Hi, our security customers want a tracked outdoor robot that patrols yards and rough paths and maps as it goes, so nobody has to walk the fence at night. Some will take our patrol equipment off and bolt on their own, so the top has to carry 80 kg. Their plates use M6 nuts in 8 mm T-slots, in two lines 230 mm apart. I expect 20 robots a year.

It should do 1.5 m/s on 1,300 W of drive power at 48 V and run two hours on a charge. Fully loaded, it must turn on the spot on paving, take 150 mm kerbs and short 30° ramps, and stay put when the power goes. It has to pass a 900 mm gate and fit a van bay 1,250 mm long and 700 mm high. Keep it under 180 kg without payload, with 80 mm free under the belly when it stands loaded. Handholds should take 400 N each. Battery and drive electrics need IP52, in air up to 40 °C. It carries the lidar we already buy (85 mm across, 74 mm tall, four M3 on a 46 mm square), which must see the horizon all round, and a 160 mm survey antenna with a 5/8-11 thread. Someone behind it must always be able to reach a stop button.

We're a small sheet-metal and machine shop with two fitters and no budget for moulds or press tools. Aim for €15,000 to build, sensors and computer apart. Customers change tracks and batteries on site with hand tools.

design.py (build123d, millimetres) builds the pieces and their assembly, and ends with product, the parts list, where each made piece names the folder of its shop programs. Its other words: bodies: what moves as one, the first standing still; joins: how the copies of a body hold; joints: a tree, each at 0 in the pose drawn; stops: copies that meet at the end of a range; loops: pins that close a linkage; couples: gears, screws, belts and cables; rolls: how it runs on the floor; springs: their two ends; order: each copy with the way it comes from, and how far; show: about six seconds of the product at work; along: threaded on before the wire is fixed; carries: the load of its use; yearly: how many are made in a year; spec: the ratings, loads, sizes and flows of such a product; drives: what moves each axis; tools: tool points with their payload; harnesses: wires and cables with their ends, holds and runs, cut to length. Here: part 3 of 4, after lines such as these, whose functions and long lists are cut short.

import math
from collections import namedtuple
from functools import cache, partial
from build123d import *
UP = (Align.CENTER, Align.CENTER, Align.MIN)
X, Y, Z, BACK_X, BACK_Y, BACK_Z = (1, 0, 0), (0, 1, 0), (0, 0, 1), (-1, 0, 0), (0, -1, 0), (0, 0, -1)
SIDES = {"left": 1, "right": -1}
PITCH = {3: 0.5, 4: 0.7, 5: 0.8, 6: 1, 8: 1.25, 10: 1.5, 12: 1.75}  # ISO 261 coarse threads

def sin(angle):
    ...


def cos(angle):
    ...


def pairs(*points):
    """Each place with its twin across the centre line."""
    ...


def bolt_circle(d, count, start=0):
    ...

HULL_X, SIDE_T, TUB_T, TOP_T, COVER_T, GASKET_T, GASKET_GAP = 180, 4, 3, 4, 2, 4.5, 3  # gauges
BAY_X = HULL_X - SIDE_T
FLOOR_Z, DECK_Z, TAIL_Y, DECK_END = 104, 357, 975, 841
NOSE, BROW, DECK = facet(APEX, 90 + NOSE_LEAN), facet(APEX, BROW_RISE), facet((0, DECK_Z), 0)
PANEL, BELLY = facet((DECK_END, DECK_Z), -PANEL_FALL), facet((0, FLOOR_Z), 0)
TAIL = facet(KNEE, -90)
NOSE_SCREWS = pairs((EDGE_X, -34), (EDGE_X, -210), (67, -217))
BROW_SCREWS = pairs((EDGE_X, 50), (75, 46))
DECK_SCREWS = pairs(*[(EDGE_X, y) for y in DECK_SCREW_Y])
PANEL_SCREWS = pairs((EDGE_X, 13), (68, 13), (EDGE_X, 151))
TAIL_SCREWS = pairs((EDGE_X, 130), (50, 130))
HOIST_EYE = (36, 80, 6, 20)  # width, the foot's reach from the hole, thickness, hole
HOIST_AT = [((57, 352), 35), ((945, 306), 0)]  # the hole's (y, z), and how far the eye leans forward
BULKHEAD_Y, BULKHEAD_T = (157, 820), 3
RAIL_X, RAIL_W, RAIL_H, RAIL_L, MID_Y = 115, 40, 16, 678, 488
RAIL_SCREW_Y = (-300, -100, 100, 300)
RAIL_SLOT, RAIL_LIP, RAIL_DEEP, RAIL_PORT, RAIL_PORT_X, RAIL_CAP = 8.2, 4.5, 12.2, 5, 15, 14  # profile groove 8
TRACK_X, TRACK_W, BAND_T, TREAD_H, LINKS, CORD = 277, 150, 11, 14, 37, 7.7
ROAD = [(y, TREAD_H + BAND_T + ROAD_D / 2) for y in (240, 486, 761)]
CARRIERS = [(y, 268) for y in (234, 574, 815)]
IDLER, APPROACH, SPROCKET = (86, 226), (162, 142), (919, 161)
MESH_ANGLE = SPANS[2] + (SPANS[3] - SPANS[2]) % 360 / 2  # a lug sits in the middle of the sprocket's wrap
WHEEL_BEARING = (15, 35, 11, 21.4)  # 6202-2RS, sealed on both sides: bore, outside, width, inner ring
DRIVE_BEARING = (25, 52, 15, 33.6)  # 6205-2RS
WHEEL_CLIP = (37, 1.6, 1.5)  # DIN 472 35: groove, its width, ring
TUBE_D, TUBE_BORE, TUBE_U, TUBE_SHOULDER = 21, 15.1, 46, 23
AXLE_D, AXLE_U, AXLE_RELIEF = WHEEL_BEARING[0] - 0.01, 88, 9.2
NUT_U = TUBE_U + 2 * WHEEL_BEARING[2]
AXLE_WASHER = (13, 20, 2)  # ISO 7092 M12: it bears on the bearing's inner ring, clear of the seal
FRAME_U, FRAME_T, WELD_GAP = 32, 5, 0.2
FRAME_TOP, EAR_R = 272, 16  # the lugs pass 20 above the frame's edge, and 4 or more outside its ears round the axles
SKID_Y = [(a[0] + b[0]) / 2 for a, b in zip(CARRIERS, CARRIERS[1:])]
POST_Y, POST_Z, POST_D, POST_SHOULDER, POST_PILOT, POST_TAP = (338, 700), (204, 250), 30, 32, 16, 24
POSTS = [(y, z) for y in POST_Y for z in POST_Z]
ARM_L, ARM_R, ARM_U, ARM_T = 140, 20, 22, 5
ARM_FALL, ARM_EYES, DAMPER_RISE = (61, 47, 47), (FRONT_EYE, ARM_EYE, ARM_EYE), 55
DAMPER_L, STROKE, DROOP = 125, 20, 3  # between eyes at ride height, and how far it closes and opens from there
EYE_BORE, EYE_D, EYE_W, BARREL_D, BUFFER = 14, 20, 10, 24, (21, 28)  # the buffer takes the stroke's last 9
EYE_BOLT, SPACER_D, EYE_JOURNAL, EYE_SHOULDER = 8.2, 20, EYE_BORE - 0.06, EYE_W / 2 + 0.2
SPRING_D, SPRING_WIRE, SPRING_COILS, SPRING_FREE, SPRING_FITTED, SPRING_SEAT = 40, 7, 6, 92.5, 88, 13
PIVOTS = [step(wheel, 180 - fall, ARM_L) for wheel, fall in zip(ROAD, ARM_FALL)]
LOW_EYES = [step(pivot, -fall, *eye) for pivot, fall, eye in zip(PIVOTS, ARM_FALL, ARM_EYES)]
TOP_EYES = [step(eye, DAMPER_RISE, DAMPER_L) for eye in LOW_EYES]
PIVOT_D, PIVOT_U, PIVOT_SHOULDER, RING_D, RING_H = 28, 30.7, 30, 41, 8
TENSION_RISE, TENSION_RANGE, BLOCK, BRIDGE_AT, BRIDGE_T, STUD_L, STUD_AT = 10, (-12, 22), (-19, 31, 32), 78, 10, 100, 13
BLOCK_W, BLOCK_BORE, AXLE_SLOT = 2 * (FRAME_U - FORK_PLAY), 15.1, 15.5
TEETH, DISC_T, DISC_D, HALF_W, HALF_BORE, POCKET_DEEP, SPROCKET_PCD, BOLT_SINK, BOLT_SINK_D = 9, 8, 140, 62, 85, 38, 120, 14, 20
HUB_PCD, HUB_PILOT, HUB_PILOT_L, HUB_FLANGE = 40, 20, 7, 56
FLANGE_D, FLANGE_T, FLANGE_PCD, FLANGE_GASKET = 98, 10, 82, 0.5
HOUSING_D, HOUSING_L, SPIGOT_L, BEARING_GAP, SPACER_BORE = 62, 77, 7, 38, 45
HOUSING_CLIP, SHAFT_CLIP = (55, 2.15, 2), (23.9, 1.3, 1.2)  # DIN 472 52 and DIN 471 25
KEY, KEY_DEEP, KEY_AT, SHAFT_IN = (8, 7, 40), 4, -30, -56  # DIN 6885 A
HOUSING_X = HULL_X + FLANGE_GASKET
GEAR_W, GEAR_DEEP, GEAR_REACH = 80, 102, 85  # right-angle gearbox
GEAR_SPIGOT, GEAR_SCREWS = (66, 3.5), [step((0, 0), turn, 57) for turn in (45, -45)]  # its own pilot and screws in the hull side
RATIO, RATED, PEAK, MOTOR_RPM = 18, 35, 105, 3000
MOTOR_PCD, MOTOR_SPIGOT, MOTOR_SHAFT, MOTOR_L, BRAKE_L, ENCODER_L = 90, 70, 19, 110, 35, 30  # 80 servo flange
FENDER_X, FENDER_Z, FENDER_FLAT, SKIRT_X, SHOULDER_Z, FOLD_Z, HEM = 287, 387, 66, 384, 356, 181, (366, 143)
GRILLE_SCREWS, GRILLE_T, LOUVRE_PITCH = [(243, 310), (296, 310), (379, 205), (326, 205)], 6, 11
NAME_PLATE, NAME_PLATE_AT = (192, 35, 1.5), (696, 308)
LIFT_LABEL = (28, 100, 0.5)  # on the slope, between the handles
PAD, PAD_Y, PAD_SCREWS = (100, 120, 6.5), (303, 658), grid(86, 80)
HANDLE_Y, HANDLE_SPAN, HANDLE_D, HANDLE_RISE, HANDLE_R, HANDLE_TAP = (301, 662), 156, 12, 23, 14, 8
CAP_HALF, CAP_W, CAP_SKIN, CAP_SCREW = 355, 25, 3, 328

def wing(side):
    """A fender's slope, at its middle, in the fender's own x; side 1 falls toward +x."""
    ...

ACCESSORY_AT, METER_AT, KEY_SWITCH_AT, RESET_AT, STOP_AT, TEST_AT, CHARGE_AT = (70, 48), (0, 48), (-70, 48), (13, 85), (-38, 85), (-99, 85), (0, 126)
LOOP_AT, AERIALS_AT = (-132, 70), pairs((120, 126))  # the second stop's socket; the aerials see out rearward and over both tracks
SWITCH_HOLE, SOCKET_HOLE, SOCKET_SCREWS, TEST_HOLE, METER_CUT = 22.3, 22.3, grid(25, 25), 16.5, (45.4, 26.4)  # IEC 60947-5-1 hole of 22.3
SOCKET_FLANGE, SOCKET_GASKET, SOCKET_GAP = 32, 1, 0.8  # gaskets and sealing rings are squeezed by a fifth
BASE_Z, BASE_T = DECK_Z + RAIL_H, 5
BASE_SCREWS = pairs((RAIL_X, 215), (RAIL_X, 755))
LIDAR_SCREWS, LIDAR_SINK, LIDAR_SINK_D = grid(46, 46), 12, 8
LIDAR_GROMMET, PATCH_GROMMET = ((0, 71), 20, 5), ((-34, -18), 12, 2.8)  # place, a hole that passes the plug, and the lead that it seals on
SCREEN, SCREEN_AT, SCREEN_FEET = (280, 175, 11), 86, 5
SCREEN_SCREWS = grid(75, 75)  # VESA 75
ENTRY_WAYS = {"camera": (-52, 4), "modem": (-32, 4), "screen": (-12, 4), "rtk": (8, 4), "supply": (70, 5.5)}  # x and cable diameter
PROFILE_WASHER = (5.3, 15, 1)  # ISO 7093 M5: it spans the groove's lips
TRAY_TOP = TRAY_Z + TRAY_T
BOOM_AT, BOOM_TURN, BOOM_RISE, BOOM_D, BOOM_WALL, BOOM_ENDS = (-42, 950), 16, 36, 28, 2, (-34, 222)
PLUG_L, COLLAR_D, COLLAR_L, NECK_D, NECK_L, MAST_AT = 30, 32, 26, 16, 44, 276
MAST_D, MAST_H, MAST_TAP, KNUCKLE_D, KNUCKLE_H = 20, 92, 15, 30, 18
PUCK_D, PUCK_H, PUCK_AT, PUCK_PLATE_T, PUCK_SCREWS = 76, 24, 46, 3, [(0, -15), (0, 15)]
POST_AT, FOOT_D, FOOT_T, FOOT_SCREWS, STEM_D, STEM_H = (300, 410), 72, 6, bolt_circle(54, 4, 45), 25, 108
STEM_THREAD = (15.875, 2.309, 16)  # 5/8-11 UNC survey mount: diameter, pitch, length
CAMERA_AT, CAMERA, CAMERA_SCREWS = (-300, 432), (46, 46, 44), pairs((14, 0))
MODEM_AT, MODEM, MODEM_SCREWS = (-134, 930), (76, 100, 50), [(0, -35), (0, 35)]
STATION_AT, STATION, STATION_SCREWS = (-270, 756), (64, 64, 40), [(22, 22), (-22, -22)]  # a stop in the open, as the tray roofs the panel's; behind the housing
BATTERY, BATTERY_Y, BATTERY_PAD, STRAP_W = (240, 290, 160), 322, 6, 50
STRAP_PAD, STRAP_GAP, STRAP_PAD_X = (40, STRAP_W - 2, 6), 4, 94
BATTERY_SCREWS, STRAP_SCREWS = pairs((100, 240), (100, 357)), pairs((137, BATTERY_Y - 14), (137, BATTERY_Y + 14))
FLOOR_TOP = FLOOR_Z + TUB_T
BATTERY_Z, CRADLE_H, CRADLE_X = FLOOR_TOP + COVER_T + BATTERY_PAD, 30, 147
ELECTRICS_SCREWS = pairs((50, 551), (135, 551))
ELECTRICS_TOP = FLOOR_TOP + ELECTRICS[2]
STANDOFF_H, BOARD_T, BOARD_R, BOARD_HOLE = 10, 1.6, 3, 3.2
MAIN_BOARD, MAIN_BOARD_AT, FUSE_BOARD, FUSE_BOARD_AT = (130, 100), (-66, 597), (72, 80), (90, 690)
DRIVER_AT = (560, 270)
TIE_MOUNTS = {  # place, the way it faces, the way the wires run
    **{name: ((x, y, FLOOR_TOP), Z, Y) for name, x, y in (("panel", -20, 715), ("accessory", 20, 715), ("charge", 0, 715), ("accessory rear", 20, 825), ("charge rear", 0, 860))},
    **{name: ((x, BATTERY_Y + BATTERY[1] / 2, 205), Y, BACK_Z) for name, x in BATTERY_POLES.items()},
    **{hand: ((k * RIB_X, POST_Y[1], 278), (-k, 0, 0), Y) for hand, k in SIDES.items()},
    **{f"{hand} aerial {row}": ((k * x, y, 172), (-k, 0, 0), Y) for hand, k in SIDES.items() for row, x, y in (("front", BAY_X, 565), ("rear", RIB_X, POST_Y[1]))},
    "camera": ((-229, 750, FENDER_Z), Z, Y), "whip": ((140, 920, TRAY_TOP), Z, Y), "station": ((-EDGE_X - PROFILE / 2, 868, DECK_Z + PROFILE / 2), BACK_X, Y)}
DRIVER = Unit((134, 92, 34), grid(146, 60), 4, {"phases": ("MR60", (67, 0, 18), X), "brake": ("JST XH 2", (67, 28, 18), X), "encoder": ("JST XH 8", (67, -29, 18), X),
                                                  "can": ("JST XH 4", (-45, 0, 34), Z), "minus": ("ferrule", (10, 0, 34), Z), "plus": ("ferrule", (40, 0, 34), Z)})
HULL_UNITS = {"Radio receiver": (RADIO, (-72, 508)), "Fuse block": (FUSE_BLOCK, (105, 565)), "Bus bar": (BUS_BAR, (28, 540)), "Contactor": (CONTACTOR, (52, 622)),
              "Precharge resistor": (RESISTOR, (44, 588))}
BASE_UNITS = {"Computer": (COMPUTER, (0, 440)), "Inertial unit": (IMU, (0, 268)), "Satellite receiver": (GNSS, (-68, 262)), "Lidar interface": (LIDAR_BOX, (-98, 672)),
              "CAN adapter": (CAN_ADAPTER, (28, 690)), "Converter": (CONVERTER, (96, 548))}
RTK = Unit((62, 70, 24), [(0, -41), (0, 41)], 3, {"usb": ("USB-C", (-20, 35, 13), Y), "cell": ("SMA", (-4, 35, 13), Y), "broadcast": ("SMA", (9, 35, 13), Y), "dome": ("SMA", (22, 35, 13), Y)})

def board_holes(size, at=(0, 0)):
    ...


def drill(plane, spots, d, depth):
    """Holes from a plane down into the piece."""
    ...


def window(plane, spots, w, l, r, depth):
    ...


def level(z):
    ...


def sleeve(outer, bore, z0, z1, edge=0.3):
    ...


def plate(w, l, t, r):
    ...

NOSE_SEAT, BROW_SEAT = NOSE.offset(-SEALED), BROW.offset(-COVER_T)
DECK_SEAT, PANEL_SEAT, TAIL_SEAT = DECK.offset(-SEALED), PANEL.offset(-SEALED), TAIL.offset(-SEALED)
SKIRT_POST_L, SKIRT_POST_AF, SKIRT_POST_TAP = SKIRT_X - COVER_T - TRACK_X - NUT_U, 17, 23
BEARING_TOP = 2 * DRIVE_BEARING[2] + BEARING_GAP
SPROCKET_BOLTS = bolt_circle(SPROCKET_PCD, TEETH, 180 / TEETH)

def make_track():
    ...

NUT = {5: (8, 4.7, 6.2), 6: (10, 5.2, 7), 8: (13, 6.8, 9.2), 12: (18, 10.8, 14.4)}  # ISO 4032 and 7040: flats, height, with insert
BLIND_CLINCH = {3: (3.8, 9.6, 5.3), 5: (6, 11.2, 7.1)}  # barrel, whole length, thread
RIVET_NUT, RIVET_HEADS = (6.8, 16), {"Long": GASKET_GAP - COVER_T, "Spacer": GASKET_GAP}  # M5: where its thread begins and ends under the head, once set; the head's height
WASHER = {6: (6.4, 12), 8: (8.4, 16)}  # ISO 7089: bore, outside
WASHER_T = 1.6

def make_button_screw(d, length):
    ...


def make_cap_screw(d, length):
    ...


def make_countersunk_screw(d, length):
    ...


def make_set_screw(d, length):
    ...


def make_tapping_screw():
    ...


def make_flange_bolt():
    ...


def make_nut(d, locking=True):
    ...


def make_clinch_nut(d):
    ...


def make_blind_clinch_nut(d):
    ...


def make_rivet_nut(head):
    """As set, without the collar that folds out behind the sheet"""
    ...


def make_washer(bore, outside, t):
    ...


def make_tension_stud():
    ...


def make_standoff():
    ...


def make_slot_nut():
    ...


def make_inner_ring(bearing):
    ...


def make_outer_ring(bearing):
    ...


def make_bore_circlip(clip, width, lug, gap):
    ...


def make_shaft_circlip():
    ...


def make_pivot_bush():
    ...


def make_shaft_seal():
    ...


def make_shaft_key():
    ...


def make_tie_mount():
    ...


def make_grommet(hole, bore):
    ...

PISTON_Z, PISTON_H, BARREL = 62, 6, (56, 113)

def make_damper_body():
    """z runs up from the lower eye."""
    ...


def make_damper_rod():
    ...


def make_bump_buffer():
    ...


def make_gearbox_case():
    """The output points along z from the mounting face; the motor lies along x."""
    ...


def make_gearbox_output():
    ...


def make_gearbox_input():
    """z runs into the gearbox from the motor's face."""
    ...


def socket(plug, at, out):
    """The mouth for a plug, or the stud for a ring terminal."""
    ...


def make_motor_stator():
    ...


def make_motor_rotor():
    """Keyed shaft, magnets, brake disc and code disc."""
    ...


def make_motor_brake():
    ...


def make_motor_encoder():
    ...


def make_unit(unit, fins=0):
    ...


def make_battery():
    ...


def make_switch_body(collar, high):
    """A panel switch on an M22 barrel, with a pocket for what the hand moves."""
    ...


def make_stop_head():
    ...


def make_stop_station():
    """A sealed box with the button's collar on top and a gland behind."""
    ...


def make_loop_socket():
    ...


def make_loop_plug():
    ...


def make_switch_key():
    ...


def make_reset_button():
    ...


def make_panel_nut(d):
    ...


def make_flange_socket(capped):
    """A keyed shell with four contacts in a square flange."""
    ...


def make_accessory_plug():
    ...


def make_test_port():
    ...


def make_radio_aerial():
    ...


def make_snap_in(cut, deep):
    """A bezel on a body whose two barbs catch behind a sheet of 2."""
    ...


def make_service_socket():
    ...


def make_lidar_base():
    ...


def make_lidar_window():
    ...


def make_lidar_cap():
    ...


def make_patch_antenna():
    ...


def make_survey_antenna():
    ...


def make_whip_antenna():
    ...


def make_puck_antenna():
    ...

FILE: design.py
def make_camera():
    w, l, h = CAMERA
    with BuildPart() as camera:
        add(plate(w, l, h, 3))
        with Locations(Plane((0, -l / 2, h / 2), z_dir=BACK_Y)):
            Cylinder(13, 20, align=UP)
            with Locations((0, 0, 14)):
                Cylinder(15, 48, align=UP)
            with Locations((0, 0, 58)):
                Cylinder(13, 4, align=UP, mode=Mode.SUBTRACT)
        drill(level(8), CAMERA_SCREWS, 4, 8)
        socket(*CAMERA_SOCKET)
    return camera.part


DOME_SOCKET = ("BNC", (-26, -30, 0), BACK_Z)
CAMERA_SOCKET = ("USB-C", (0, CAMERA[1] / 2, 14), Y)
MODEM_SOCKETS = {"usb": ("USB-C", (MODEM[0] / 2, -38, 30), X), "aerial": ("SMA", (20, MODEM[1] / 2, 30), Y)}
SCREEN_SOCKET = ("USB-C", (ENTRY_WAYS["screen"][0], SCREEN[1] / 2, SCREEN_FEET + SCREEN[2] / 2), Y)


def make_modem():
    with BuildPart() as modem:
        add(plate(*MODEM, 4))
        with Locations((-2, -10, MODEM[2]), (26, 2, MODEM[2])):
            Cylinder(5, 28, align=UP)  # stub aerials for the local network
        drill(level(8), MODEM_SCREWS, 4, 8)
        for mouth in MODEM_SOCKETS.values():
            socket(*mouth)
    return modem.part


def make_screen():
    w, l, t = SCREEN
    with BuildPart() as screen:
        with Locations((0, 0, SCREEN_FEET)):
            add(plate(w, l, t, 5))
        add(plate(95, 95, SCREEN_FEET, 6))
        window(level(SCREEN_FEET + t), [(0, -3)], w - 16, l - 24, 0, 0.6)
        drill(level(8), SCREEN_SCREWS, 4, 8)
        socket(*SCREEN_SOCKET)
    return screen.part


# ---------------------------------------------------------------- Parts list
PIECES, MAKERS = {}, {}
STEEL, SHEET_STEEL, ALLOY, SHEET_ALLOY, EXTRUDED = "mild steel S235", "steel DC01", "aluminium 6061-T6", "aluminium 5052-H32", "aluminium 6063-T6"
STRONG_STEEL = "structural steel S355"
WHITE, BLACK = "white paint", "black paint"


def thread(male, d, start, end, pitch=None):
    return {"male": male, "d": d, "pitch": pitch or PITCH[d], "from": start, "to": end}


def axial(male, d, z0, z1, pitch=None, spots=((0, 0),)):
    return [thread(male, d, (x, y, z0), (x, y, z1), pitch) for x, y in spots]


def made(names, material, finish, **more):
    for name in names.split(", "):
        folder = name.lower().replace(" ", "_")
        PIECES[name], MAKERS[name] = {"folder": folder, "material": material, "finish": finish, **more}, globals()["make_" + folder]


def bought(name, maker, sold_as, material=None, finish=None, grams=None, **more):
    facts = {"bought": sold_as, "material": material, "finish": finish, "grams": grams, **more}
    PIECES[name], MAKERS[name] = {key: value for key, value in facts.items() if value is not None}, maker
    return name


def button(d, length):
    return bought(f"Button screw M{d}x{length}", partial(make_button_screw, d, length), f"ISO7380 M{d}x{length}", finish="stainless steel")


def cap(d, length):
    return bought(f"Cap screw M{d}x{length}", partial(make_cap_screw, d, length), f"ISO4762 M{d}x{length}", finish="zinc steel")


def grub(d, length):
    return bought(f"Set screw M{d}x{length}", partial(make_set_screw, d, length), f"ISO4026 M{d}x{length}", finish="stainless steel")


def locknut(d):
    return bought(f"Locknut M{d}", partial(make_nut, d), f"ISO7040 M{d}", finish="zinc steel")


def clinch(d):
    return bought(f"Clinch nut M{d}", partial(make_clinch_nut, d), f"CLINCH M{d}")


def blind_clinch(d):
    return bought(f"Blind clinch nut M{d}", partial(make_blind_clinch_nut, d), f"self-clinching blind nut M{d}, closed end, steel", "steel", "zinc steel", {3: 0.9, 5: 1.9}[d],
                  threads=axial(False, d, -0.9, BLIND_CLINCH[d][2] - 0.9))


def rivet_nut(kind):
    (neck, end), head = RIVET_NUT, RIVET_HEADS[kind]
    return bought(f"{kind} rivet nut", partial(make_rivet_nut, head), f"closed-end rivet nut M5, flat head {head} high, sheet 3-5.5, steel", "steel", "zinc steel", 2.6 + 0.4 * head,
                  threads=axial(False, 5, -neck, -end))


def washer(d):
    return bought(f"Washer M{d}", partial(make_washer, *WASHER[d], WASHER_T), f"ISO7089 M{d}", finish="zinc steel")


made("Hull side, Lifting eye", STRONG_STEEL, BLACK)
made("Hull tub, Hull top, Bulkhead, Hull rib", STEEL, BLACK)
made("Nose cover, Rear cover", SHEET_STEEL, WHITE)
made("Deck, Deck beam, Left fender, Right fender", STEEL, WHITE)
made("Deck gasket, Nose gasket, Panel gasket, Tail gasket, Strap pad, Vent mat", "foam", "black rubber")
made("Battery pad, Socket gasket", "rubber EPDM", "black rubber")
made("Flange gasket", "card", "grey card")  # oiled gasket fibre
made("Rail, Side profile, Cross profile", EXTRUDED, "anodised aluminium")
made("Rail cap, Fender cap, Fender pad, Left grille, Right grille, Antenna saucer, Cable comb, Boom socket, Boom sleeve, Profile cap", "PA12", "black plastic")
made("Frame plate, Frame post, Axle tube, Roller tube, Arm plate, Front arm plate, Pivot tube, Tension bridge", STEEL, BLACK)
made("Axle", "steel C45", "zinc steel", threads=axial(True, 12, NUT_U, AXLE_U) + axial(True, 12, -NUT_U, -AXLE_U))
made("Skirt post", "free-cutting steel 11SMnPb30", "zinc steel", threads=axial(False, 12, 0, 23) + axial(False, 6, 26, SKIRT_POST_L))
made("Pivot pin", "stainless steel 303", "stainless steel")
made("Track skid", "stainless steel 304", BLACK)
made("Eye sleeve, Eye pin", "alloy steel 42CrMo4", "zinc steel")
made("Idler block", STEEL, "zinc steel", threads=[thread(False, 12, (BLOCK[1], 0, 0), (BLOCK_BORE / 2, 0, 0))])
made("Bearing housing, Idler collar, Eye spacer", STEEL, "zinc steel")
made("Drive shaft", "steel C45", "zinc steel")
made("Sprocket disc", STEEL, BLACK)
made("Road wheel, Idler wheel, Approach wheel, Carrier roller, Sprocket half", "acetal (POM)", "black plastic")
made("Coil spring", "spring steel", BLACK)
made("Preload ring", ALLOY, "anodised aluminium", threads=axial(False, BARREL_D, 0, RING_H, 1.5))
made("Handle", STEEL, "dark grey paint")
made("Name plate", SHEET_ALLOY, "dark grey paint")
made("Type plate", SHEET_ALLOY, "grey paint")
made("Battery tray, Battery strap, Ground plate", SHEET_STEEL, "zinc steel")
made("Tail tray", STEEL, "light grey paint")
made("Bearing spacer, Electrics plate", ALLOY, "aluminium")
made("Base plate, Lidar seat, Antenna foot, Boom end", ALLOY, "anodised aluminium")
made("Antenna post", ALLOY, "anodised aluminium", threads=axial(True, STEM_THREAD[0], STEM_H + 4, STEM_H + STEM_THREAD[2], STEM_THREAD[1]) + axial(False, 6, 0, 16))
made("Boom tube, Mast, Puck plate", ALLOY, BLACK)
made("Hood, Left wall, Right wall, Receiver shelf", SHEET_ALLOY, WHITE)
made("Antenna bracket", STRONG_STEEL, "zinc steel")
made("Main board, Fuse board", "FR4", "green")

bought("Track", make_track, "rubber track belt 150 x 60.5 x 37, steel cord, two rows of drive lugs", "rubber", "black rubber", 7500)
for hand in ("Left", "Right"):
    bought(f"{hand} edge trim", globals()[f"make_{hand.lower()}_edge_trim"], "edge trim U-profile for 2 mm sheet, EPDM, cut to length", "rubber", "red rubber", 35)
for use, size, number in (("Wheel", WHEEL_BEARING, 6202), ("Drive", DRIVE_BEARING, 6205)):
    bought(f"{use} bearing inner", partial(make_inner_ring, size), f"BEARING {number}")
    bought(f"{use} bearing outer", partial(make_outer_ring, size), f"BEARING {number}")
bought("Wheel circlip", partial(make_bore_circlip, WHEEL_CLIP, 3.4, 5.4, 6.8), "bore circlip DIN 472 35 x 1.5, groove 37 x 1.6", "spring steel", "blackened spring steel", 3.3, flexible=True)
bought("Housing circlip", partial(make_bore_circlip, HOUSING_CLIP, 4.7, 6.7, 7.6), "bore circlip DIN 472 52 x 2, groove 55 x 2.15", "spring steel", "blackened spring steel", 8.8, flexible=True)
bought("Shaft circlip", make_shaft_circlip, "shaft circlip DIN 471 25 x 1.2, groove 23.9 x 1.3", "spring steel", "blackened spring steel", 1.8, flexible=True)
bought("Pivot bush", make_pivot_bush, "flanged composite bush 16 x 18 x 17, flange 24", "mild steel strip with sintered bronze and PTFE lining", "tin-plated steel", 8.3)
bought("Shaft seal", make_shaft_seal, "rotary shaft seal 30 x 47 x 7, type AS, nbr", "rubber", "black rubber", 15.8)
bought("Shaft key", make_shaft_key, "parallel key DIN6885 A 8 x 7 x 40, steel C45", "steel C45", "bright steel", 17)
bought("Flange bolt", make_flange_bolt, "hex flange bolt M10 x 25, class 8.8, zinc plated, DIN 6921", "steel, class 8.8", "zinc steel", 30, threads=axial(True, 10, -3, -25))
bought("Slot nut", make_slot_nut, "T-slot nut for profile, slot 8, M6, slide-in, steel", "mild steel", "zinc steel", 14, threads=axial(False, 6, 1.2, -6.4))
bought("Standoff", make_standoff, "male-female hexagon standoff M3 x 10 + 4.5, brass", "brass", "brass", 2, threads=axial(True, 3, 0, -4.5) + axial(False, 3, STANDOFF_H, STANDOFF_H - 7))
bought("Tension stud", make_tension_stud, f"ROD M12x{STUD_L}", finish="zinc steel")
bought("Tension nut", partial(make_nut, 12, False), "ISO4032 M12", finish="zinc steel")
bought("Axle washer", partial(make_washer, *AXLE_WASHER), "small washer ISO7092 M12, 20 x 2, 300 HV, zinc steel", "steel", "zinc steel", 2.8)
bought("Profile washer", partial(make_washer, *PROFILE_WASHER), "large or penny washer ISO7093 M5, 15 x 1, zinc steel", "steel", "zinc steel", 1.2)
bought("Tapping screw", make_tapping_screw, "TAPPING 2.2x6.5", finish="stainless steel")
bought("Countersunk screw", partial(make_countersunk_screw, 6, 20), "ISO10642 M6x20", finish="stainless steel")
bought("Rail screw", partial(make_countersunk_screw, 5, 10), "ISO10642 M5x10", finish="stainless steel")
bought("Tie mount", make_tie_mount, "self-adhesive cable tie mount 16 x 16", "pa6", "black plastic", 0.6)
bought("Lifting label", partial(plate, *LIFT_LABEL, 3), "self-adhesive outdoor label 100 x 28, printed: do not lift the robot by its handles, use the four lifting eyes", "PC", "yellow plastic", 1.7)
for use, (_, hole, bore) in (("Lidar", LIDAR_GROMMET), ("Aerial", PATCH_GROMMET)):
    bought(f"{use} grommet", partial(make_grommet, hole, bore), f"split sealing grommet IP65 for a {hole} mm hole, grips a {bore} mm cable, 2 mm panel", "rubber", "black rubber", 2, flexible=True)

DAMPER = f"oil damper for a coil-over, {DAMPER_L + DROOP} between eyes, {STROKE + DROOP} stroke, threaded body M24 x 1.5, with bump and rebound buffers"
bought("Damper body", make_damper_body, DAMPER, "steel", "blackened steel", 130, threads=axial(True, BARREL_D, 85, BARREL[1], 1.5))
bought("Damper rod", make_damper_rod, DAMPER, "steel", "chrome", 120)
bought("Bump buffer", make_bump_buffer, DAMPER, "rubber", "black rubber", 9)
GEARBOX = f"right-angle planetary gearbox {RATIO}:1, size 80, keyed hollow output 25, 110 N m"
bought("Gearbox case", make_gearbox_case, GEARBOX, "aluminium", "aluminium", 2700,
       threads=axial(False, 8, 0, -14, spots=bolt_circle(FLANGE_PCD, 4, 45)) + axial(False, 6, 0, -14, spots=GEAR_SCREWS)
       + [thread(False, 6, (GEAR_REACH, u, v - GEAR_DEEP), (GEAR_REACH - 16, u, v - GEAR_DEEP)) for u, v in bolt_circle(MOTOR_PCD, 4, 45)])
bought("Gearbox output", make_gearbox_output, GEARBOX, "steel", "bright steel", 950)
bought("Gearbox input", make_gearbox_input, GEARBOX, "steel", "bright steel", 300)
MOTOR = f"brushless servo motor 48 V 650 W, {MOTOR_RPM} rpm, 2.07 N m, flange 80, with 5 N m holding brake and 1024-line encoder"
bought("Motor stator", make_motor_stator, MOTOR, "aluminium", BLACK, 1650)
bought("Motor rotor", make_motor_rotor, MOTOR, "steel", "bright steel", 900)
bought("Motor brake", make_motor_brake, MOTOR, "steel", BLACK, 550)
bought("Motor encoder", make_motor_encoder, MOTOR, "pa6", "black plastic", 120)
bought("Servo driver", partial(make_unit, DRIVER, 4), "servo driver 48 V, 20 A rated, 60 A peak, isolated CAN and hardware enable, with brake output", "aluminium", BLACK, 450)
bought("Battery", make_battery, "lithium battery 48 V 30 Ah with protection board (BMS), SB50 outlet, fused charge port and thermistor", "steel", "blue paint", 13000)

for name, sold_as, material, finish, grams in (
        ("Radio receiver", "2.4 GHz handset receiver 5 V 0.3 W, S.BUS", "ABS", "black plastic", 15),
        ("Fuse block", "two-way bolt-down fuse block 58 V with fuses of 40 A and 10 A", "pa6", "red plastic", 110),
        ("Bus bar", "negative bus bar 100 A, four M5 studs on an insulating base", "pa6", "black plastic", 70),
        ("Contactor", "sealed DC contactor 100 A, coil 48 V 4 W", "pa6", "grey plastic", 200),
        ("Precharge resistor", "aluminium-clad wirewound resistor 33 ohm, for pulses of 20 J, with leads", "aluminium", "anodised aluminium", 16),
        ("Computer", "fanless computer 24 V 45 W", "aluminium", "dark grey paint", 1000),
        ("Inertial unit", "inertial unit (IMU), USB 5 V 0.5 W", "aluminium", "orange paint", 60),
        ("Satellite receiver", "RTK satellite receiver, USB 5 V 1 W", "aluminium", BLACK, 80),
        ("Lidar interface", "lidar interface box 24 V, Ethernet", "aluminium", "aluminium", 120),
        ("CAN adapter", "USB to CAN adapter 5 V 0.5 W, 500 kbit/s", "ABS", "blue plastic", 25),
        ("Converter", "potted DC converter 48 V to 24 V 5 A, with leads", "aluminium", "aluminium", 260)):
    bought(name, partial(make_unit, {**HULL_UNITS, **BASE_UNITS}[name][0], 7 * (name == "Computer")), sold_as, material, finish, grams)
bought("Correction receiver", partial(make_unit, RTK), "sealed RTK satellite receiver with broadcast and cellular corrections, USB 5 V 2.5 W", "aluminium", BLACK, 140)

STOP, KEY_SWITCH = "emergency stop button 22 mm, 30 mm head, twist release, 2 NC, IP65, rear solder tabs", "key switch 22 mm, 2 positions, 1 NO 10 A, IP65, rear solder tabs"
BARREL_THREAD = axial(True, 22, -0.5, -14, 1)
bought("Stop button body", partial(make_switch_body, 29.5, 11), STOP, "pa6", "yellow plastic", 35, threads=BARREL_THREAD)
bought("Stop button head", make_stop_head, STOP, "pa6", "red plastic", 9)
TOP_STOP = "emergency stop station 64 x 64, 30 mm head, twist release, 2 NC, IP65, with lead"
bought("Stop station", make_stop_station, TOP_STOP, "PC", "yellow plastic", 120, threads=axial(False, 4, 0, 8, spots=STATION_SCREWS))
bought("Stop station head", make_stop_head, TOP_STOP, "pa6", "red plastic", 9)
bought("Stop loop socket", make_loop_socket, "M12 panel socket, 4 pins, on an M16 barrel, IP67", "zinc alloy", "chrome", 16, threads=axial(True, 16, -0.5, -14, 1) + axial(False, 12, 2, 10, 1))
bought("Stop loop plug", make_loop_plug, "angled M12 plug, 4 pins, IP67", "pa6", "black plastic", 18, threads=axial(True, 12, 2, 10, 1))
bought("Key switch body", partial(make_switch_body, 28, 9), KEY_SWITCH, "pa6", "black plastic", 30, threads=BARREL_THREAD)
bought("Key switch lock", make_switch_key, KEY_SWITCH, "zinc alloy", "chrome", 24)
bought("Reset button", make_reset_button, "sealed piezo push button 22 mm, 1 NO", "stainless steel", "stainless steel", 35, threads=BARREL_THREAD)
bought("Test port", make_test_port, "round panel socket M16, 3 pins, with sealing cap", "zinc alloy", "chrome", 18, threads=axial(True, 16, -0.5, -14, 1))
bought("Radio aerial", make_radio_aerial, "low 2.4 GHz antenna on an M16 stud, with lead", "ASA", "black plastic", 25, threads=axial(True, 16, -0.5, -12, 1))
for d, rim in ((22, 26), (16, 20)):
    bought(f"Sealing ring {d}", partial(sleeve, rim, d, 0, SOCKET_GASKET, 0), f"flat sealing ring {d} x {rim} x 1, EPDM", "rubber", "black rubber", 0.2)
    bought(f"Panel nut M{d}", partial(make_panel_nut, d), f"panel nut M{d} x 1", "brass", "nickel", 5, threads=axial(False, d, 0, 4, 1))
bought("Accessory socket", partial(make_flange_socket, False), "flanged round socket, 4 pins 10 A, keyed", "zinc alloy", "chrome", 30, threads=axial(True, 22, 5, 14, 1))
bought("Accessory plug", make_accessory_plug, "round cable plug, 4 pins 10 A, screw ring", "zinc alloy", "black plastic", 40, threads=axial(False, 22, 5, 14, 1))
bought("Charging socket", partial(make_flange_socket, True), "flanged round charging socket 20 A with sealing cap", "zinc alloy", "black plastic", 36)
bought("Voltmeter", partial(make_snap_in, METER_CUT, 20), "snap-in panel voltmeter 5 to 100 V, 48 x 29", "ABS", "black plastic", 18)
bought("Service socket", make_service_socket, "snap-in USB panel socket with sealing flap and lead", "ABS", "black plastic", 10)
LIDAR = "spinning 3D lidar 85 x 74, 24 V 20 W, with lead"
bought("Lidar base", make_lidar_base, LIDAR, "aluminium", "aluminium", 200, threads=axial(False, 3, 0, 7, spots=LIDAR_SCREWS))
bought("Lidar window", make_lidar_window, LIDAR, "PC", "black plastic", 170)
bought("Lidar cap", make_lidar_cap, LIDAR, "aluminium", "aluminium", 80)
bought("Patch antenna", make_patch_antenna, "passive satellite patch antenna with magnet base and lead", "ABS", "black plastic", 75)
bought("Survey antenna", make_survey_antenna, "active survey antenna 160 mm, 5/8-11 mount, TNC", "ASA", "white plastic", 450, threads=axial(False, STEM_THREAD[0], 0, STEM_THREAD[2] + 3, STEM_THREAD[1]))
bought("Whip antenna", make_whip_antenna, "whip antenna with magnet base and lead", "steel", BLACK, 45)
bought("Puck antenna", make_puck_antenna, "cellular puck antenna 76 mm with lead", "ASA", "black plastic", 90, threads=axial(False, 4, 0, 8, spots=PUCK_SCREWS))
bought("Camera", make_camera, "sealed camera with lens tube, USB 5 V 2.5 W", "aluminium", BLACK, 190, threads=axial(False, 4, 0, 8, spots=CAMERA_SCREWS))
bought("Modem", make_modem, "outdoor cellular modem with two stub aerials, USB 5 V 5 W", "aluminium", "dark grey paint", 300, threads=axial(False, 4, 0, 8, spots=MODEM_SCREWS))
bought("Screen", make_screen, "sealed 12 inch monitor, USB-C 5 V 7 W, VESA 75", "ABS", "black plastic", 550, threads=axial(False, 4, 0, 8, spots=SCREEN_SCREWS))


# ---------------------------------------------------------------- Assembly: every copy's place, body and step
PLACES, BODIES, JOINS, JOINTS, ORDER = {}, {"hull": []}, [], [], []
STOPS, LOOPS, COUPLES, SPRINGS, DRIVES, MOUNTED = [], [], [], [], [], {}
FLIP, HERE = Rot(180, 0, 0), Location()


def vector(place, way):
    return [round(v, 6) for v in (place * Pos(*way)).position - place.position]


def point(place, spot):
    return [round(v, 4) for v in (place * Pos(*spot)).position]


def across(x, spot, way, turn=0):
    """A place at x and (y, z) whose own z points along x or against it."""
    return Plane((x, *spot), x_dir=(0, cos(turn), sin(turn)), z_dir=(way, 0, 0)).location


def spread(place, spots, z=0, turn=HERE):
    place = place.location if isinstance(place, Plane) else place
    return [place * Pos(x, y, z) * turn for x, y in spots]


def copy(piece, place, body="hull"):
    PLACES.setdefault(piece, []).append(place)
    name = f"{piece}-{len(PLACES[piece])}"
    BODIES.setdefault(body, []).append(name)
    return name


def place_of(name):
    piece, _, number = name.rpartition("-")
    return PLACES[piece][int(number) - 1]


def join(kind, piece, *others):
    JOINS.extend([piece, other, kind] for other in others)


def joint(name, kind, parent, at, axis, **more):
    JOINTS.append({"name": name, "type": kind, "on": parent, "moves": name, "at": at, "axis": axis, **more})
    return name


class Bench:
    """Steps of assembly; a bench with a name builds a group aside."""

    def __init__(self, name=None):
        self.name, self.steps = name, [] if name else ORDER

    def put(self, names, way=Z, travel=60, **how):
        move = how or ({"from": way, "travel": travel} if self.steps else {})
        self.steps.append({"put": names, **move})
        return names

    def fit(self, piece, place, body="hull", way=Z, travel=60, **how):
        """One copy, or a list of them, from the way given in the piece's own axes."""
        places = place if isinstance(place, list) else [place]
        names = self.put([copy(piece, p, body) for p in places], vector(places[0], way), travel, **how)
        return names if isinstance(place, list) else names[0]

    def take(self, group, way=Z, travel=60, **how):
        ORDER.append({"group": group.name, "steps": group.steps})
        self.put(["@" + group.name], way, travel, **how)

    def bearing(self, use, place, inner_body, outer_body, way, travel):
        return self.put([copy(f"{use} bearing inner", place, inner_body), copy(f"{use} bearing outer", place, outer_body)], vector(place, way), travel)

    def clinch(self, d, sheet, places, kind=clinch):
        join("press", sheet, *self.fit(kind(d), places, travel=6))  # the sheet flows into the nut's undercut

    def rivet_nuts(self, sheet, kind, seat, spots):
        join("crimp", sheet, *self.fit(rivet_nut(kind), spread(seat, spots), travel=30))

    def tie_mounts(self, sheet, *names, ahead=0):
        for name in names:
            at, up, along = TIE_MOUNTS[name]
            MOUNTED[name] = self.fit("Tie mount", Plane(at, x_dir=Vector(along).cross(Vector(up)), z_dir=up).location, path=[(40 * up[0], 40 * up[1] - ahead, 40 * up[2]), (0, 0, 260)])
            join("glue", sheet, MOUNTED[name])


# Every screw without a locknut goes in with medium thread locker. Screws and frame posts that pass the hull's floor or sides are bedded in sealant
# For a track, three skirt screws come out, that side's deck screws are eased, and the fender slides out; the outer wheels and six hub screws then free it. The hull stays shut.
# For battery and boards, twelve screws free the deck with all that stands on it; the battery's plug lies uppermost, and pulling it leaves every stud dead.
LINE = Bench()


def weld_hull():
    tub = LINE.fit("Hull tub", HERE)
    walls = LINE.fit("Bulkhead", [Pos(0, y, 0) for y in BULKHEAD_Y], travel=300)
    sides = [LINE.fit("Hull side", Pos(k * (HULL_X - SIDE_T / 2), 0, 0), way=(k, 0, 0)) for k in SIDES.values()]
    ribs = [LINE.fit("Hull rib", [Pos(k * BAY_X, y, 0) * Rot(0, 0, 90 - 90 * k) for y in POST_Y], travel=260) for k in SIDES.values()]  # set by stepped pins in the posts' holes
    top = LINE.fit("Hull top", HERE, travel=150)
    eyes = [LINE.fit("Lifting eye", [Pos(k * (HULL_X + HOIST_EYE[2] / 2), *spot) * Rot(lean, 0, 0) for spot, lean in HOIST_AT], way=(k, 0, 0)) for k in SIDES.values()]
    join("weld", tub, top, *sides, *walls)  # MIG: the outside seams run unbroken and are dressed flush, bulkheads and ribs are stitched
    for side, pair, lugs in zip(sides, ribs, eyes):
        join("weld", side, top, *walls, *pair, *lugs)
        for sheet in (tub, top):
            join("weld", sheet, *pair)
    for sheet, kind, seat, spots in ((tub, "Spacer", NOSE_SEAT, NOSE_SCREWS), (tub, "Long", BROW_SEAT, BROW_SCREWS), (tub, "Spacer", TAIL_SEAT, TAIL_SCREWS),
                                     (top, "Long", DECK_SEAT, DECK_SCREWS), (top, "Spacer", PANEL_SEAT, PANEL_SCREWS)):
        LINE.rivet_nuts(sheet, kind, seat, spots)


def fit_drive(hand, k):
    """The gearmotor inside, on its own pilot and screws; then the bearing cartridge outside."""
    out, axis = (k, 0, 0), partial(across, spot=SPROCKET, way=k)
    turning = joint(f"{hand} sprocket", "hinge", "hull", (k * TRACK_X, *SPROCKET), X)
    case = axis(k * BAY_X, turn=180)
    face = Plane(point(case, (GEAR_REACH, 0, -GEAR_DEEP)), x_dir=Z, z_dir=Y).location
    rotor = joint(f"{hand} rotor", "hinge", "hull", point(face, (0, 0, 0)), Y)
    unit = Bench(f"{hand} gearmotor")
    _, output, hub = unit.put([copy("Gearbox case", case), copy("Gearbox output", axis(k * BAY_X, turn=MESH_ANGLE), turning), copy("Gearbox input", face, rotor)])
    stator, magnets, *_ = unit.put([copy("Motor stator", face), copy("Motor rotor", face, rotor), copy("Motor brake", face), copy("Motor encoder", face)], BACK_Y)
    unit.fit(cap(6, 20), spread(face, bolt_circle(MOTOR_PCD, 4, 45), -8, FLIP), travel=200)
    LINE.take(unit, path=[(-k * 30, 0, 0), (0, -220, 0), (0, 0, 300)])
    LINE.fit(button(6, 16), spread(case, GEAR_SCREWS, SIDE_T))
    COUPLES.append({"follows": rotor, "drive": turning, "ratio": RATIO * k, "between": [hub, output], "unit": True})
    DRIVES.append({"joint": turning, "by": [stator, magnets], "rated": RATED, "peak": PEAK, "speed": 6 * MOTOR_RPM // RATIO, "brake": True})

    seat, spin = axis(k * HOUSING_X), axis(k * HOUSING_X, turn=MESH_ANGLE)
    cartridge = Bench(f"{hand} cartridge")
    housing = cartridge.fit("Bearing housing", seat)
    far = cartridge.bearing("Drive", seat * Pos(0, 0, BEARING_TOP - DRIVE_BEARING[2]), turning, "hull", BACK_Z, 90)
    join("press", housing, cartridge.fit("Shaft seal", seat * Pos(0, 0, HOUSING_L) * FLIP, way=BACK_Z, travel=20))  # sold oversize, drawn as fitted
    shaft = cartridge.fit("Drive shaft", spin, turning, travel=150)  # pressed in against a tube on the far bearing's inner ring
    cartridge.fit("Bearing spacer", seat * Pos(0, 0, DRIVE_BEARING[2]), way=BACK_Z, travel=120)
    near = cartridge.bearing("Drive", seat, turning, "hull", BACK_Z, 80)
    cartridge.fit("Housing circlip", seat * Pos(0, 0, -HOUSING_CLIP[2]), way=BACK_Z, travel=70)
    cartridge.fit("Shaft circlip", spin * Pos(0, 0, -SHAFT_CLIP[2]), turning, BACK_Z, 70)
    key = cartridge.fit("Shaft key", spin * Pos(DRIVE_BEARING[0] / 2 - KEY_DEEP, 0, KEY_AT) * Rot(0, 90, 0), turning)
    join("press", shaft, far[0], near[0], key)  # the keyway is P9 and drawn at its nominal width
    cartridge.fit("Flange gasket", axis(k * HULL_X), way=BACK_Z, travel=70)
    LINE.take(cartridge, out, 80)
    LINE.fit(cap(8, 25), spread(seat, bolt_circle(FLANGE_PCD, 4, 45), FLANGE_T), travel=130)


def fit_track(hand, k):
    """The sprocket is bolted together inside the endless track, and both slide on sideways, over the frame and onto the inner wheels."""
    out, turning = (k, 0, 0), f"{hand} sprocket"
    centre, grip = across(k * TRACK_X, SPROCKET, k, MESH_ANGLE), DISC_T / 2 + HALF_W - BOLT_SINK
    sprocket = Bench(turning)
    track = sprocket.fit("Track", Pos(k * TRACK_X, 0, 0))
    sprocket.fit("Sprocket disc", centre * Pos(0, 0, -DISC_T / 2), turning, path=[(0, -200, 0), (k * 120, 0, 0)])
    halves = [sprocket.fit("Sprocket half", centre * turn * Pos(0, 0, DISC_T / 2), turning) for turn in (HERE, FLIP)]
    for turn in (HERE, FLIP):
        sprocket.fit(washer(8), spread(centre * turn, SPROCKET_BOLTS, grip), turning, travel=30)
    sprocket.fit(cap(8, 120), spread(centre, SPROCKET_BOLTS, grip + WASHER_T), turning, travel=140)
    sprocket.fit(locknut(8), spread(centre * FLIP, SPROCKET_BOLTS, grip + WASHER_T), turning, travel=30)
    LINE.take(sprocket, out, 200)
    LINE.fit(cap(6, 20), spread(centre, bolt_circle(HUB_PCD, 6), DISC_T / 2), turning, travel=90)
    return track, halves[0]


def fit_wheel(bench, end, k, name, piece, spot, carrier):
    """The inner or outer wheel of a dead axle; returns its joint and copy."""
    way = k if end == "outer" else -k
    if end == "inner":
        bench.fit("Axle", across(k * TRACK_X, spot, k), carrier, travel=190)
    if spot == IDLER:
        bench.fit("Idler collar", across(k * TRACK_X + way * (FRAME_U + FRAME_T), spot, way), carrier)
    seat = across(k * TRACK_X + way * TUBE_U, spot, way)
    turning = joint(f"{name} {end}", "hinge", carrier, point(seat, (0, 0, WHEEL_BEARING[2])), X)
    hub = Bench(turning)
    disc = hub.fit(piece, seat, turning)
    for i in range(2):
        join("press", disc, hub.bearing("Wheel", seat * Pos(0, 0, i * WHEEL_BEARING[2]), carrier, turning, Z, 35)[1])
    top = seat * Pos(0, 0, 2 * WHEEL_BEARING[2])
    hub.fit("Wheel circlip", top, turning, travel=12)
    bench.take(hub, (way, 0, 0), 70)
    if spot in CARRIERS and end == "outer":
        bench.fit("Skirt post", top, carrier, travel=45)
    else:
        bench.fit("Axle washer", top, carrier, travel=45)
        bench.fit(locknut(12), top * Pos(0, 0, AXLE_WASHER[2]), carrier, travel=45)
    return turning, disc


def arm_swing(i):
    """How far an arm turns from ride height until its damper is open, and until it is closed."""
    lever, stay = math.dist(PIVOTS[i], LOW_EYES[i]), math.dist(PIVOTS[i], TOP_EYES[i])
    ride, droop, bump = [math.degrees(math.acos((lever ** 2 + stay ** 2 - length ** 2) / (2 * lever * stay))) for length in (DAMPER_L, DAMPER_L + DROOP, DAMPER_L - STROKE)]
    return [round(ride - droop + 0.005, 2), round(ride - bump - 0.005, 2)]


def fit_arm(frame, name, k, i):
    x, out = k * TRACK_X, (k, 0, 0)
    swinging = joint(f"{name} arm", "hinge", "hull", (x, *PIVOTS[i]), X, range=arm_swing(i), holds_by="load")
    pivot, arm = across(x, PIVOTS[i], k), Bench(swinging)
    cheek = lambda side: Pos(x + side * (ARM_U + ARM_T / 2), *PIVOTS[i]) * Rot(-ARM_FALL[i], 0, 0)
    piece = "Arm plate" if i else "Front arm plate"
    first = arm.fit(piece, cheek(-k), swinging)
    tubes = [arm.fit("Pivot tube", pivot, swinging), arm.fit("Axle tube", across(x, ROAD[i], k), swinging, travel=90)]
    for side in (first, arm.fit(piece, cheek(k), swinging, out)):
        join("weld", side, *tubes)
    for turn in (HERE, FLIP):
        join("press", tubes[0], arm.fit("Pivot bush", pivot * turn * Pos(0, 0, PIVOT_U), swinging, travel=40))  # sold oversize, drawn as fitted
    arm.fit("Pivot pin", pivot, travel=90)  # the screws draw each fork in onto its pin, sleeve or block

    low, rise = Pos(x, *LOW_EYES[i]) * Rot(DAMPER_RISE - 90, 0, 0), (0, cos(DAMPER_RISE), sin(DAMPER_RISE))
    leaning = joint(f"{name} damper", "hinge", "hull", (x, *TOP_EYES[i]), X)
    sliding = joint(f"{name} rod", "slide", leaning, point(low, (0, 0, PISTON_Z)), rise, range=[-DROOP, STROKE])
    damper, top, foot = Bench(leaning), across(x, TOP_EYES[i], k), across(x, LOW_EYES[i], k)
    barrel, rod, _ = damper.put([copy("Damper body", low, leaning), copy("Damper rod", low, sliding), copy("Bump buffer", low, sliding)])
    spring = damper.fit("Coil spring", low * Pos(0, 0, SPRING_SEAT), swinging, travel=130)
    ring = low * Pos(0, 0, SPRING_SEAT + SPRING_FITTED) * Rot(0, 0, 90)  # a key reaches its set screw from below, between the frame plates
    damper.fit("Preload ring", ring, leaning)
    damper.fit(grub(4, 6), ring * Pos(BARREL_D / 2 + 6, 0, RING_H / 2) * Rot(0, 90, 0), leaning)
    damper.fit("Eye sleeve", foot, swinging)
    damper.fit("Eye pin", top, way=BACK_Z)
    damper.fit("Eye spacer", top * Pos(0, 0, EYE_SHOULDER), travel=40)
    arm.take(damper, rise, 120)
    arm.fit(cap(8, 65), foot * Pos(0, 0, ARM_U + ARM_T), swinging, travel=90)
    arm.fit(locknut(8), foot * FLIP * Pos(0, 0, ARM_U + ARM_T), swinging, travel=30)
    frame.take(arm, BACK_Z if i else (0, cos(ARM_FALL[i]), -sin(ARM_FALL[i])), 220)
    frame.fit(cap(8, 90), top * Pos(0, 0, FRAME_U + FRAME_T), travel=110)
    frame.fit(locknut(8), top * FLIP * Pos(0, 0, FRAME_U + FRAME_T), travel=70)
    for turn in (HERE, FLIP):
        frame.fit(button(10, 20), pivot * turn * Pos(0, 0, FRAME_U + FRAME_T), travel=90)
    LOOPS.append({"between": [sliding, swinging], "at": (x, *LOW_EYES[i]), "axis": X})
    STOPS.extend({"joint": swinging, "at": at, "between": [rod, barrel]} for at in arm_swing(i))
    SPRINGS.append({"copy": spring, "from": [sliding, point(low, (0, 0, SPRING_SEAT))], "to": [leaning, point(low, (0, 0, SPRING_SEAT + SPRING_FITTED))]})
    return swinging


def fit_running_gear(hand, k):
    x, out, frame = k * TRACK_X, (k, 0, 0), Bench(f"{hand} track frame")
    rearward = (0, cos(TENSION_RISE), sin(TENSION_RISE))
    line = Plane((x, *IDLER), x_dir=(0, -sin(TENSION_RISE), cos(TENSION_RISE)), z_dir=rearward).location
    inner = frame.fit("Frame plate", Pos(x - k * (FRAME_U + FRAME_T / 2), 0, 0))
    ties = frame.fit("Frame post", [across(k * HULL_X, spot, k) for spot in POSTS], travel=150)
    ties = ties + frame.fit("Roller tube", [across(x, spot, k) for spot in (APPROACH, *CARRIERS)], travel=100)
    bridge = frame.fit("Tension bridge", line * Pos(0, 0, BRIDGE_AT), way=(0, k, 0), travel=80)
    outer = frame.fit("Frame plate", Pos(x + k * (FRAME_U + FRAME_T / 2), 0, 0), way=out)
    skids = frame.fit("Track skid", [Pos(x, y, FRAME_TOP) for y in SKID_Y])
    for side in (inner, outer):
        join("weld", side, bridge, *ties, *skids)

    sliding, setting = joint(f"{hand} tensioner", "slide", "hull", (x, *IDLER), rearward, range=TENSION_RANGE), f"{hand} tension nuts"
    yoke = Bench(sliding)
    block = yoke.fit("Idler block", across(x, IDLER, k, TENSION_RISE), sliding)
    stud = yoke.fit("Tension stud", line * Pos(0, 0, STUD_AT + STUD_L), sliding)
    join("glue", block, stud)  # thread locker
    nut = yoke.fit("Tension nut", line * Pos(0, 0, BRIDGE_AT - NUT[12][1]), setting)
    frame.take(yoke, [-v for v in rearward], 140)
    jam = frame.fit("Tension nut", line * Pos(0, 0, BRIDGE_AT + BRIDGE_T), setting, path=[[28 * v for v in rearward], (0, 0, 80)])
    # With the axle's nuts eased, the two nuts are run along the stud one after the other, and then all are drawn tight; here they turn as one
    joint(setting, "hinge", "hull", point(line, (0, 0, BRIDGE_AT)), rearward, range=[int(-360 * mm / PITCH[12]) for mm in TENSION_RANGE[::-1]], holds_by=[nut, bridge])
    COUPLES.extend({"follows": sliding, "drive": setting, "ratio": -PITCH[12] / 360, "between": [stud, screwed]} for screwed in (nut, jam))

    arms = [fit_arm(frame, f"{hand} {row}", k, i) for i, row in enumerate(ROWS)]
    axles = [(f"{hand} approach wheel", "Approach wheel", APPROACH, "hull"), (f"{hand} idler", "Idler wheel", IDLER, sliding)]
    for row, arm, road, carrier in zip(ROWS, arms, ROAD, CARRIERS):
        axles += [(f"{hand} {row} wheel", "Road wheel", road, arm), (f"{hand} {row} roller", "Carrier roller", carrier, "hull")]
    _, *inboard = [fit_wheel(frame, "inner", k, *axle) for axle in axles]
    LINE.take(frame, out, 220)
    LINE.fit("Flange bolt", [across(k * BAY_X, spot, -k) for spot in POSTS], path=[(-k * 56, 0, 0), (0, 0, 200)])
    track, sprocket = fit_track(hand, k)
    _, *outboard = [fit_wheel(LINE, "outer", k, *axle) for axle in axles]
    COUPLES.extend({"follows": turning, "drive": f"{hand} sprocket", "between": [disc, sprocket], "belt": track} for turning, disc in inboard + outboard)


ROWS = ("front", "middle", "rear")


def fit_fender(hand, k):
    centre, bench, side = Pos(k * FENDER_X, 0, 0), Bench(f"{hand} fender"), hand.capitalize()
    sheet = bench.fit(f"{side} fender", centre)
    for turn in (0, 180):
        end = centre * Pos(0, MID_Y, 0) * Rot(0, 0, turn)
        seats = [end * wing(slope).location * Pos(0, CAP_SCREW) for slope in (1, -1)]
        for seat in seats:
            bench.clinch(4, sheet, [seat * Pos(0, 0, -COVER_T) * FLIP])
        bench.fit("Fender cap", end, way=(0, 1, 1))
        for seat in seats:
            bench.fit(button(4, 8), seat * Pos(0, 0, CAP_SKIN))
    for y in PAD_Y:
        pad = centre * Pos(0, y, FENDER_Z)
        bench.fit("Fender pad", pad)
        bench.fit("Tapping screw", spread(pad, PAD_SCREWS, -COVER_T, FLIP), travel=260)
    for y in HANDLE_Y:
        grip = centre * wing(k).location * Pos(0, y, 0)
        bench.fit("Handle", grip)
        bench.fit(button(5, 8), spread(grip, [(0, end * HANDLE_SPAN / 2) for end in (1, -1)], -COVER_T, FLIP), travel=300)
    bench.fit(f"{side} grille", Pos(k * SKIRT_X, 0, 0), way=(k, 0, 0))
    bench.fit("Tapping screw", [across(k * (SKIRT_X - COVER_T), spot, -k) for spot in GRILLE_SCREWS], travel=220)
    join("glue", sheet, bench.fit("Name plate", across(k * SKIRT_X, NAME_PLATE_AT, k)))
    join("glue", sheet, bench.fit("Lifting label", centre * wing(k).location * Pos(0, sum(HANDLE_Y) / 2, 0)))
    join("glue", sheet, bench.fit(f"{side} edge trim", centre, way=BACK_Z, travel=220))
    if k > 0:
        bench.clinch(5, sheet, spread(Pos(*POST_AT, FENDER_Z), FOOT_SCREWS, -COVER_T, FLIP))
    else:
        bench.tie_mounts(sheet, "camera")
        station = Pos(*STATION_AT, FENDER_Z)
        stop = bench.put([copy("Stop station", station), copy("Stop station head", station * Pos(0, 0, STATION[2]), "top stop button")])
        joint("top stop button", "slide", "hull", point(station, (0, 0, STATION[2] + 10)), BACK_Z, range=[0, 5], holds_by=stop[::-1])
        bench.fit("Camera", Pos(*CAMERA_AT, FENDER_Z))
        for at, screws in ((CAMERA_AT, CAMERA_SCREWS), (STATION_AT, STATION_SCREWS)):
            bench.fit(button(4, 8), spread(Pos(*at, FENDER_Z), screws, -COVER_T, FLIP), travel=260)
    LINE.take(bench, path=[(k * 28, 0, 0), (0, 0, 260)])
    LINE.fit(button(6, 12), [across(k * SKIRT_X, spot, k) for spot in CARRIERS])


def fit_unit(bench, name, unit, place, screw=6):
    bench.fit(name, place, travel=80)
    bench.fit(button(unit.screw, screw), spread(place, unit.ears, 2), travel=80)


def fit_board(bench, name, size, place):
    bench.fit("Standoff", spread(place, board_holes(size)))
    bench.fit(name, place * Pos(0, 0, STANDOFF_H))
    bench.fit(button(3, 6), spread(place, board_holes(size), STANDOFF_H + BOARD_T))


def fit_floor():
    """The bare hull hangs in a turning stand, so a straight driver reaches the screws in its belly."""
    LINE.tie_mounts("Hull tub-1", "panel", "accessory", "charge")
    LINE.tie_mounts("Hull tub-1", "accessory rear", "charge rear", ahead=120)
    carrier = Bench("electrics")
    carrier.fit("Electrics plate", Pos(0, 0, FLOOR_TOP))
    for name, (unit, at) in HULL_UNITS.items():
        fit_unit(carrier, name, unit, Pos(*at, ELECTRICS_TOP))
    fit_board(carrier, "Main board", MAIN_BOARD, Pos(*MAIN_BOARD_AT, ELECTRICS_TOP))
    LINE.take(carrier, travel=320)
    LINE.fit(button(5, 8), spread(BELLY, ELECTRICS_SCREWS, 0, FLIP))
    cradle = Bench("battery tray")
    tray = cradle.fit("Battery tray", HERE)
    cradle.clinch(5, tray, spread(level(FLOOR_TOP + COVER_T), BATTERY_SCREWS))
    cradle.clinch(5, tray, spread(level(FLOOR_TOP + CRADLE_H), STRAP_SCREWS, -COVER_T, FLIP))
    join("glue", tray, cradle.fit("Battery pad", Pos(0, BATTERY_Y, BATTERY_Z - BATTERY_PAD)))
    LINE.take(cradle, travel=320)
    LINE.fit(button(5, 8), spread(BELLY, BATTERY_SCREWS, 0, FLIP))


def fit_electrics():
    for n, (hand, k) in enumerate(SIDES.items(), 1):
        fit_unit(LINE, "Servo driver", DRIVER, across(k * BAY_X, DRIVER_AT, -k))
        LINE.tie_mounts(f"Hull side-{n}", f"{hand} aerial front")
        LINE.tie_mounts(f"Hull rib-{2 * n}", hand, f"{hand} aerial rear")
    pack, strap = Bench("battery"), Bench("battery strap")
    pack.tie_mounts(pack.fit("Battery", Pos(0, BATTERY_Y, BATTERY_Z)), "plus", "minus")
    LINE.take(pack, travel=320)
    join("glue", strap.fit("Battery strap", HERE), *strap.fit("Strap pad", spread(level(BATTERY_Z + BATTERY[2]), pairs((STRAP_PAD_X, BATTERY_Y))), way=BACK_Z, travel=170))
    LINE.take(strap, travel=260)
    LINE.fit(button(5, 8), spread(level(FLOOR_TOP + CRADLE_H), STRAP_SCREWS, COVER_T), travel=260)


def panel(at, z=0):
    return PANEL.location * Pos(*at, z)


def fit_rear_cover():
    cover = Bench("rear cover")
    sheet, outward = cover.fit("Rear cover", HERE), vector(PANEL.location, Z)
    cover.clinch(3, sheet, [place for at in (ACCESSORY_AT, CHARGE_AT) for place in spread(panel(at), SOCKET_SCREWS, -COVER_T, FLIP)], blind_clinch)
    cover.fit("Sealing ring 22", spread(PANEL, [STOP_AT, KEY_SWITCH_AT, RESET_AT]))
    cover.fit("Sealing ring 16", spread(PANEL, [TEST_AT, LOOP_AT, *AERIALS_AT]))
    sealed = partial(panel, z=SOCKET_GAP)
    stop = cover.put([copy("Stop button body", sealed(STOP_AT)), copy("Stop button head", sealed(STOP_AT), "stop button")], outward)
    lock = cover.put([copy("Key switch body", sealed(KEY_SWITCH_AT)), copy("Key switch lock", sealed(KEY_SWITCH_AT), "key")], outward)
    joint("stop button", "slide", "hull", point(panel(STOP_AT), (0, 0, 10)), vector(PANEL.location, BACK_Z), range=[0, 5], holds_by=stop[::-1])
    joint("key", "hinge", "hull", point(panel(KEY_SWITCH_AT), (0, 0, 5)), outward, range=[0, 90], holds_by=lock[::-1])
    cover.fit("Reset button", sealed(RESET_AT))
    cover.fit("Panel nut M22", spread(PANEL, [STOP_AT, KEY_SWITCH_AT, RESET_AT], -COVER_T, FLIP))
    cover.fit("Test port", sealed(TEST_AT))
    cover.fit("Stop loop socket", sealed(LOOP_AT))
    cover.fit("Radio aerial", spread(PANEL, AERIALS_AT, SOCKET_GAP))
    cover.fit("Panel nut M16", spread(PANEL, [TEST_AT, LOOP_AT, *AERIALS_AT], -COVER_T, FLIP))
    join("snap", cover.fit("Voltmeter", panel(METER_AT)), sheet)  # its bezel is also bedded in silicone
    for piece, at in (("Accessory socket", ACCESSORY_AT), ("Charging socket", CHARGE_AT)):
        cover.fit("Socket gasket", panel(at))
        cover.fit(piece, sealed(at))
        cover.fit(button(3, 8), spread(sealed(at), SOCKET_SCREWS, 3))
    join("glue", "Hull top-1", LINE.fit("Panel gasket", PANEL_SEAT.location))
    join("glue", "Hull tub-1", LINE.fit("Tail gasket", TAIL_SEAT.location))
    LINE.take(cover, outward, 150)
    LINE.fit(button(5, 20), spread(PANEL, PANEL_SCREWS))
    LINE.fit(button(5, 20), spread(TAIL, TAIL_SCREWS))


def close_hull():
    join("glue", "Hull tub-1", LINE.fit("Nose gasket", NOSE_SEAT.location, travel=160))
    LINE.fit("Nose cover", HERE, way=(0, -1, 1), travel=160)
    LINE.fit(button(5, 20), spread(NOSE, NOSE_SCREWS))
    join("glue", "Hull top-1", LINE.fit("Deck gasket", DECK_SEAT.location))
    deck = Bench("deck")
    sheet, screws = deck.fit("Deck", HERE), pairs(*[(RAIL_X, MID_Y + y) for y in RAIL_SCREW_Y])
    join("weld", sheet, *deck.fit("Deck beam", spread(DECK, [(0, MID_Y + y) for y in RAIL_SCREW_Y], -COVER_T), way=BACK_Z))  # spot welds
    deck.clinch(5, sheet, spread(DECK, screws, -COVER_T, FLIP), blind_clinch)
    rails = deck.fit("Rail", spread(DECK, pairs((RAIL_X, MID_Y))))
    deck.fit("Rail screw", spread(DECK, screws, RAIL_H - RAIL_DEEP))
    for spots, way in ((BASE_SCREWS[:2], BACK_Y), (BASE_SCREWS[2:], Y)):
        deck.fit("Slot nut", spread(level(BASE_Z - RAIL_LIP), spots), way=way, travel=140)
    for rail, k in zip(rails, SIDES.values()):
        for end in (1, -1):
            join("press", rail, deck.fit("Rail cap", Pos(k * RAIL_X, MID_Y + end * RAIL_L / 2, DECK_Z + RAIL_H / 2) * Rot(-90 * end, 0, 0)))
    LINE.take(deck, travel=100)
    LINE.fit(button(5, 16), spread(BROW, BROW_SCREWS, COVER_T))
    LINE.fit(button(5, 20), spread(DECK, DECK_SCREWS[:2]))


BOOM = Pos(*BOOM_AT, TRAY_TOP) * Rot(0, 0, BOOM_TURN)
PUCK = BOOM * Pos(MAST_AT + PUCK_AT, 0, BOOM_RISE + MAST_H + PUCK_PLATE_T)
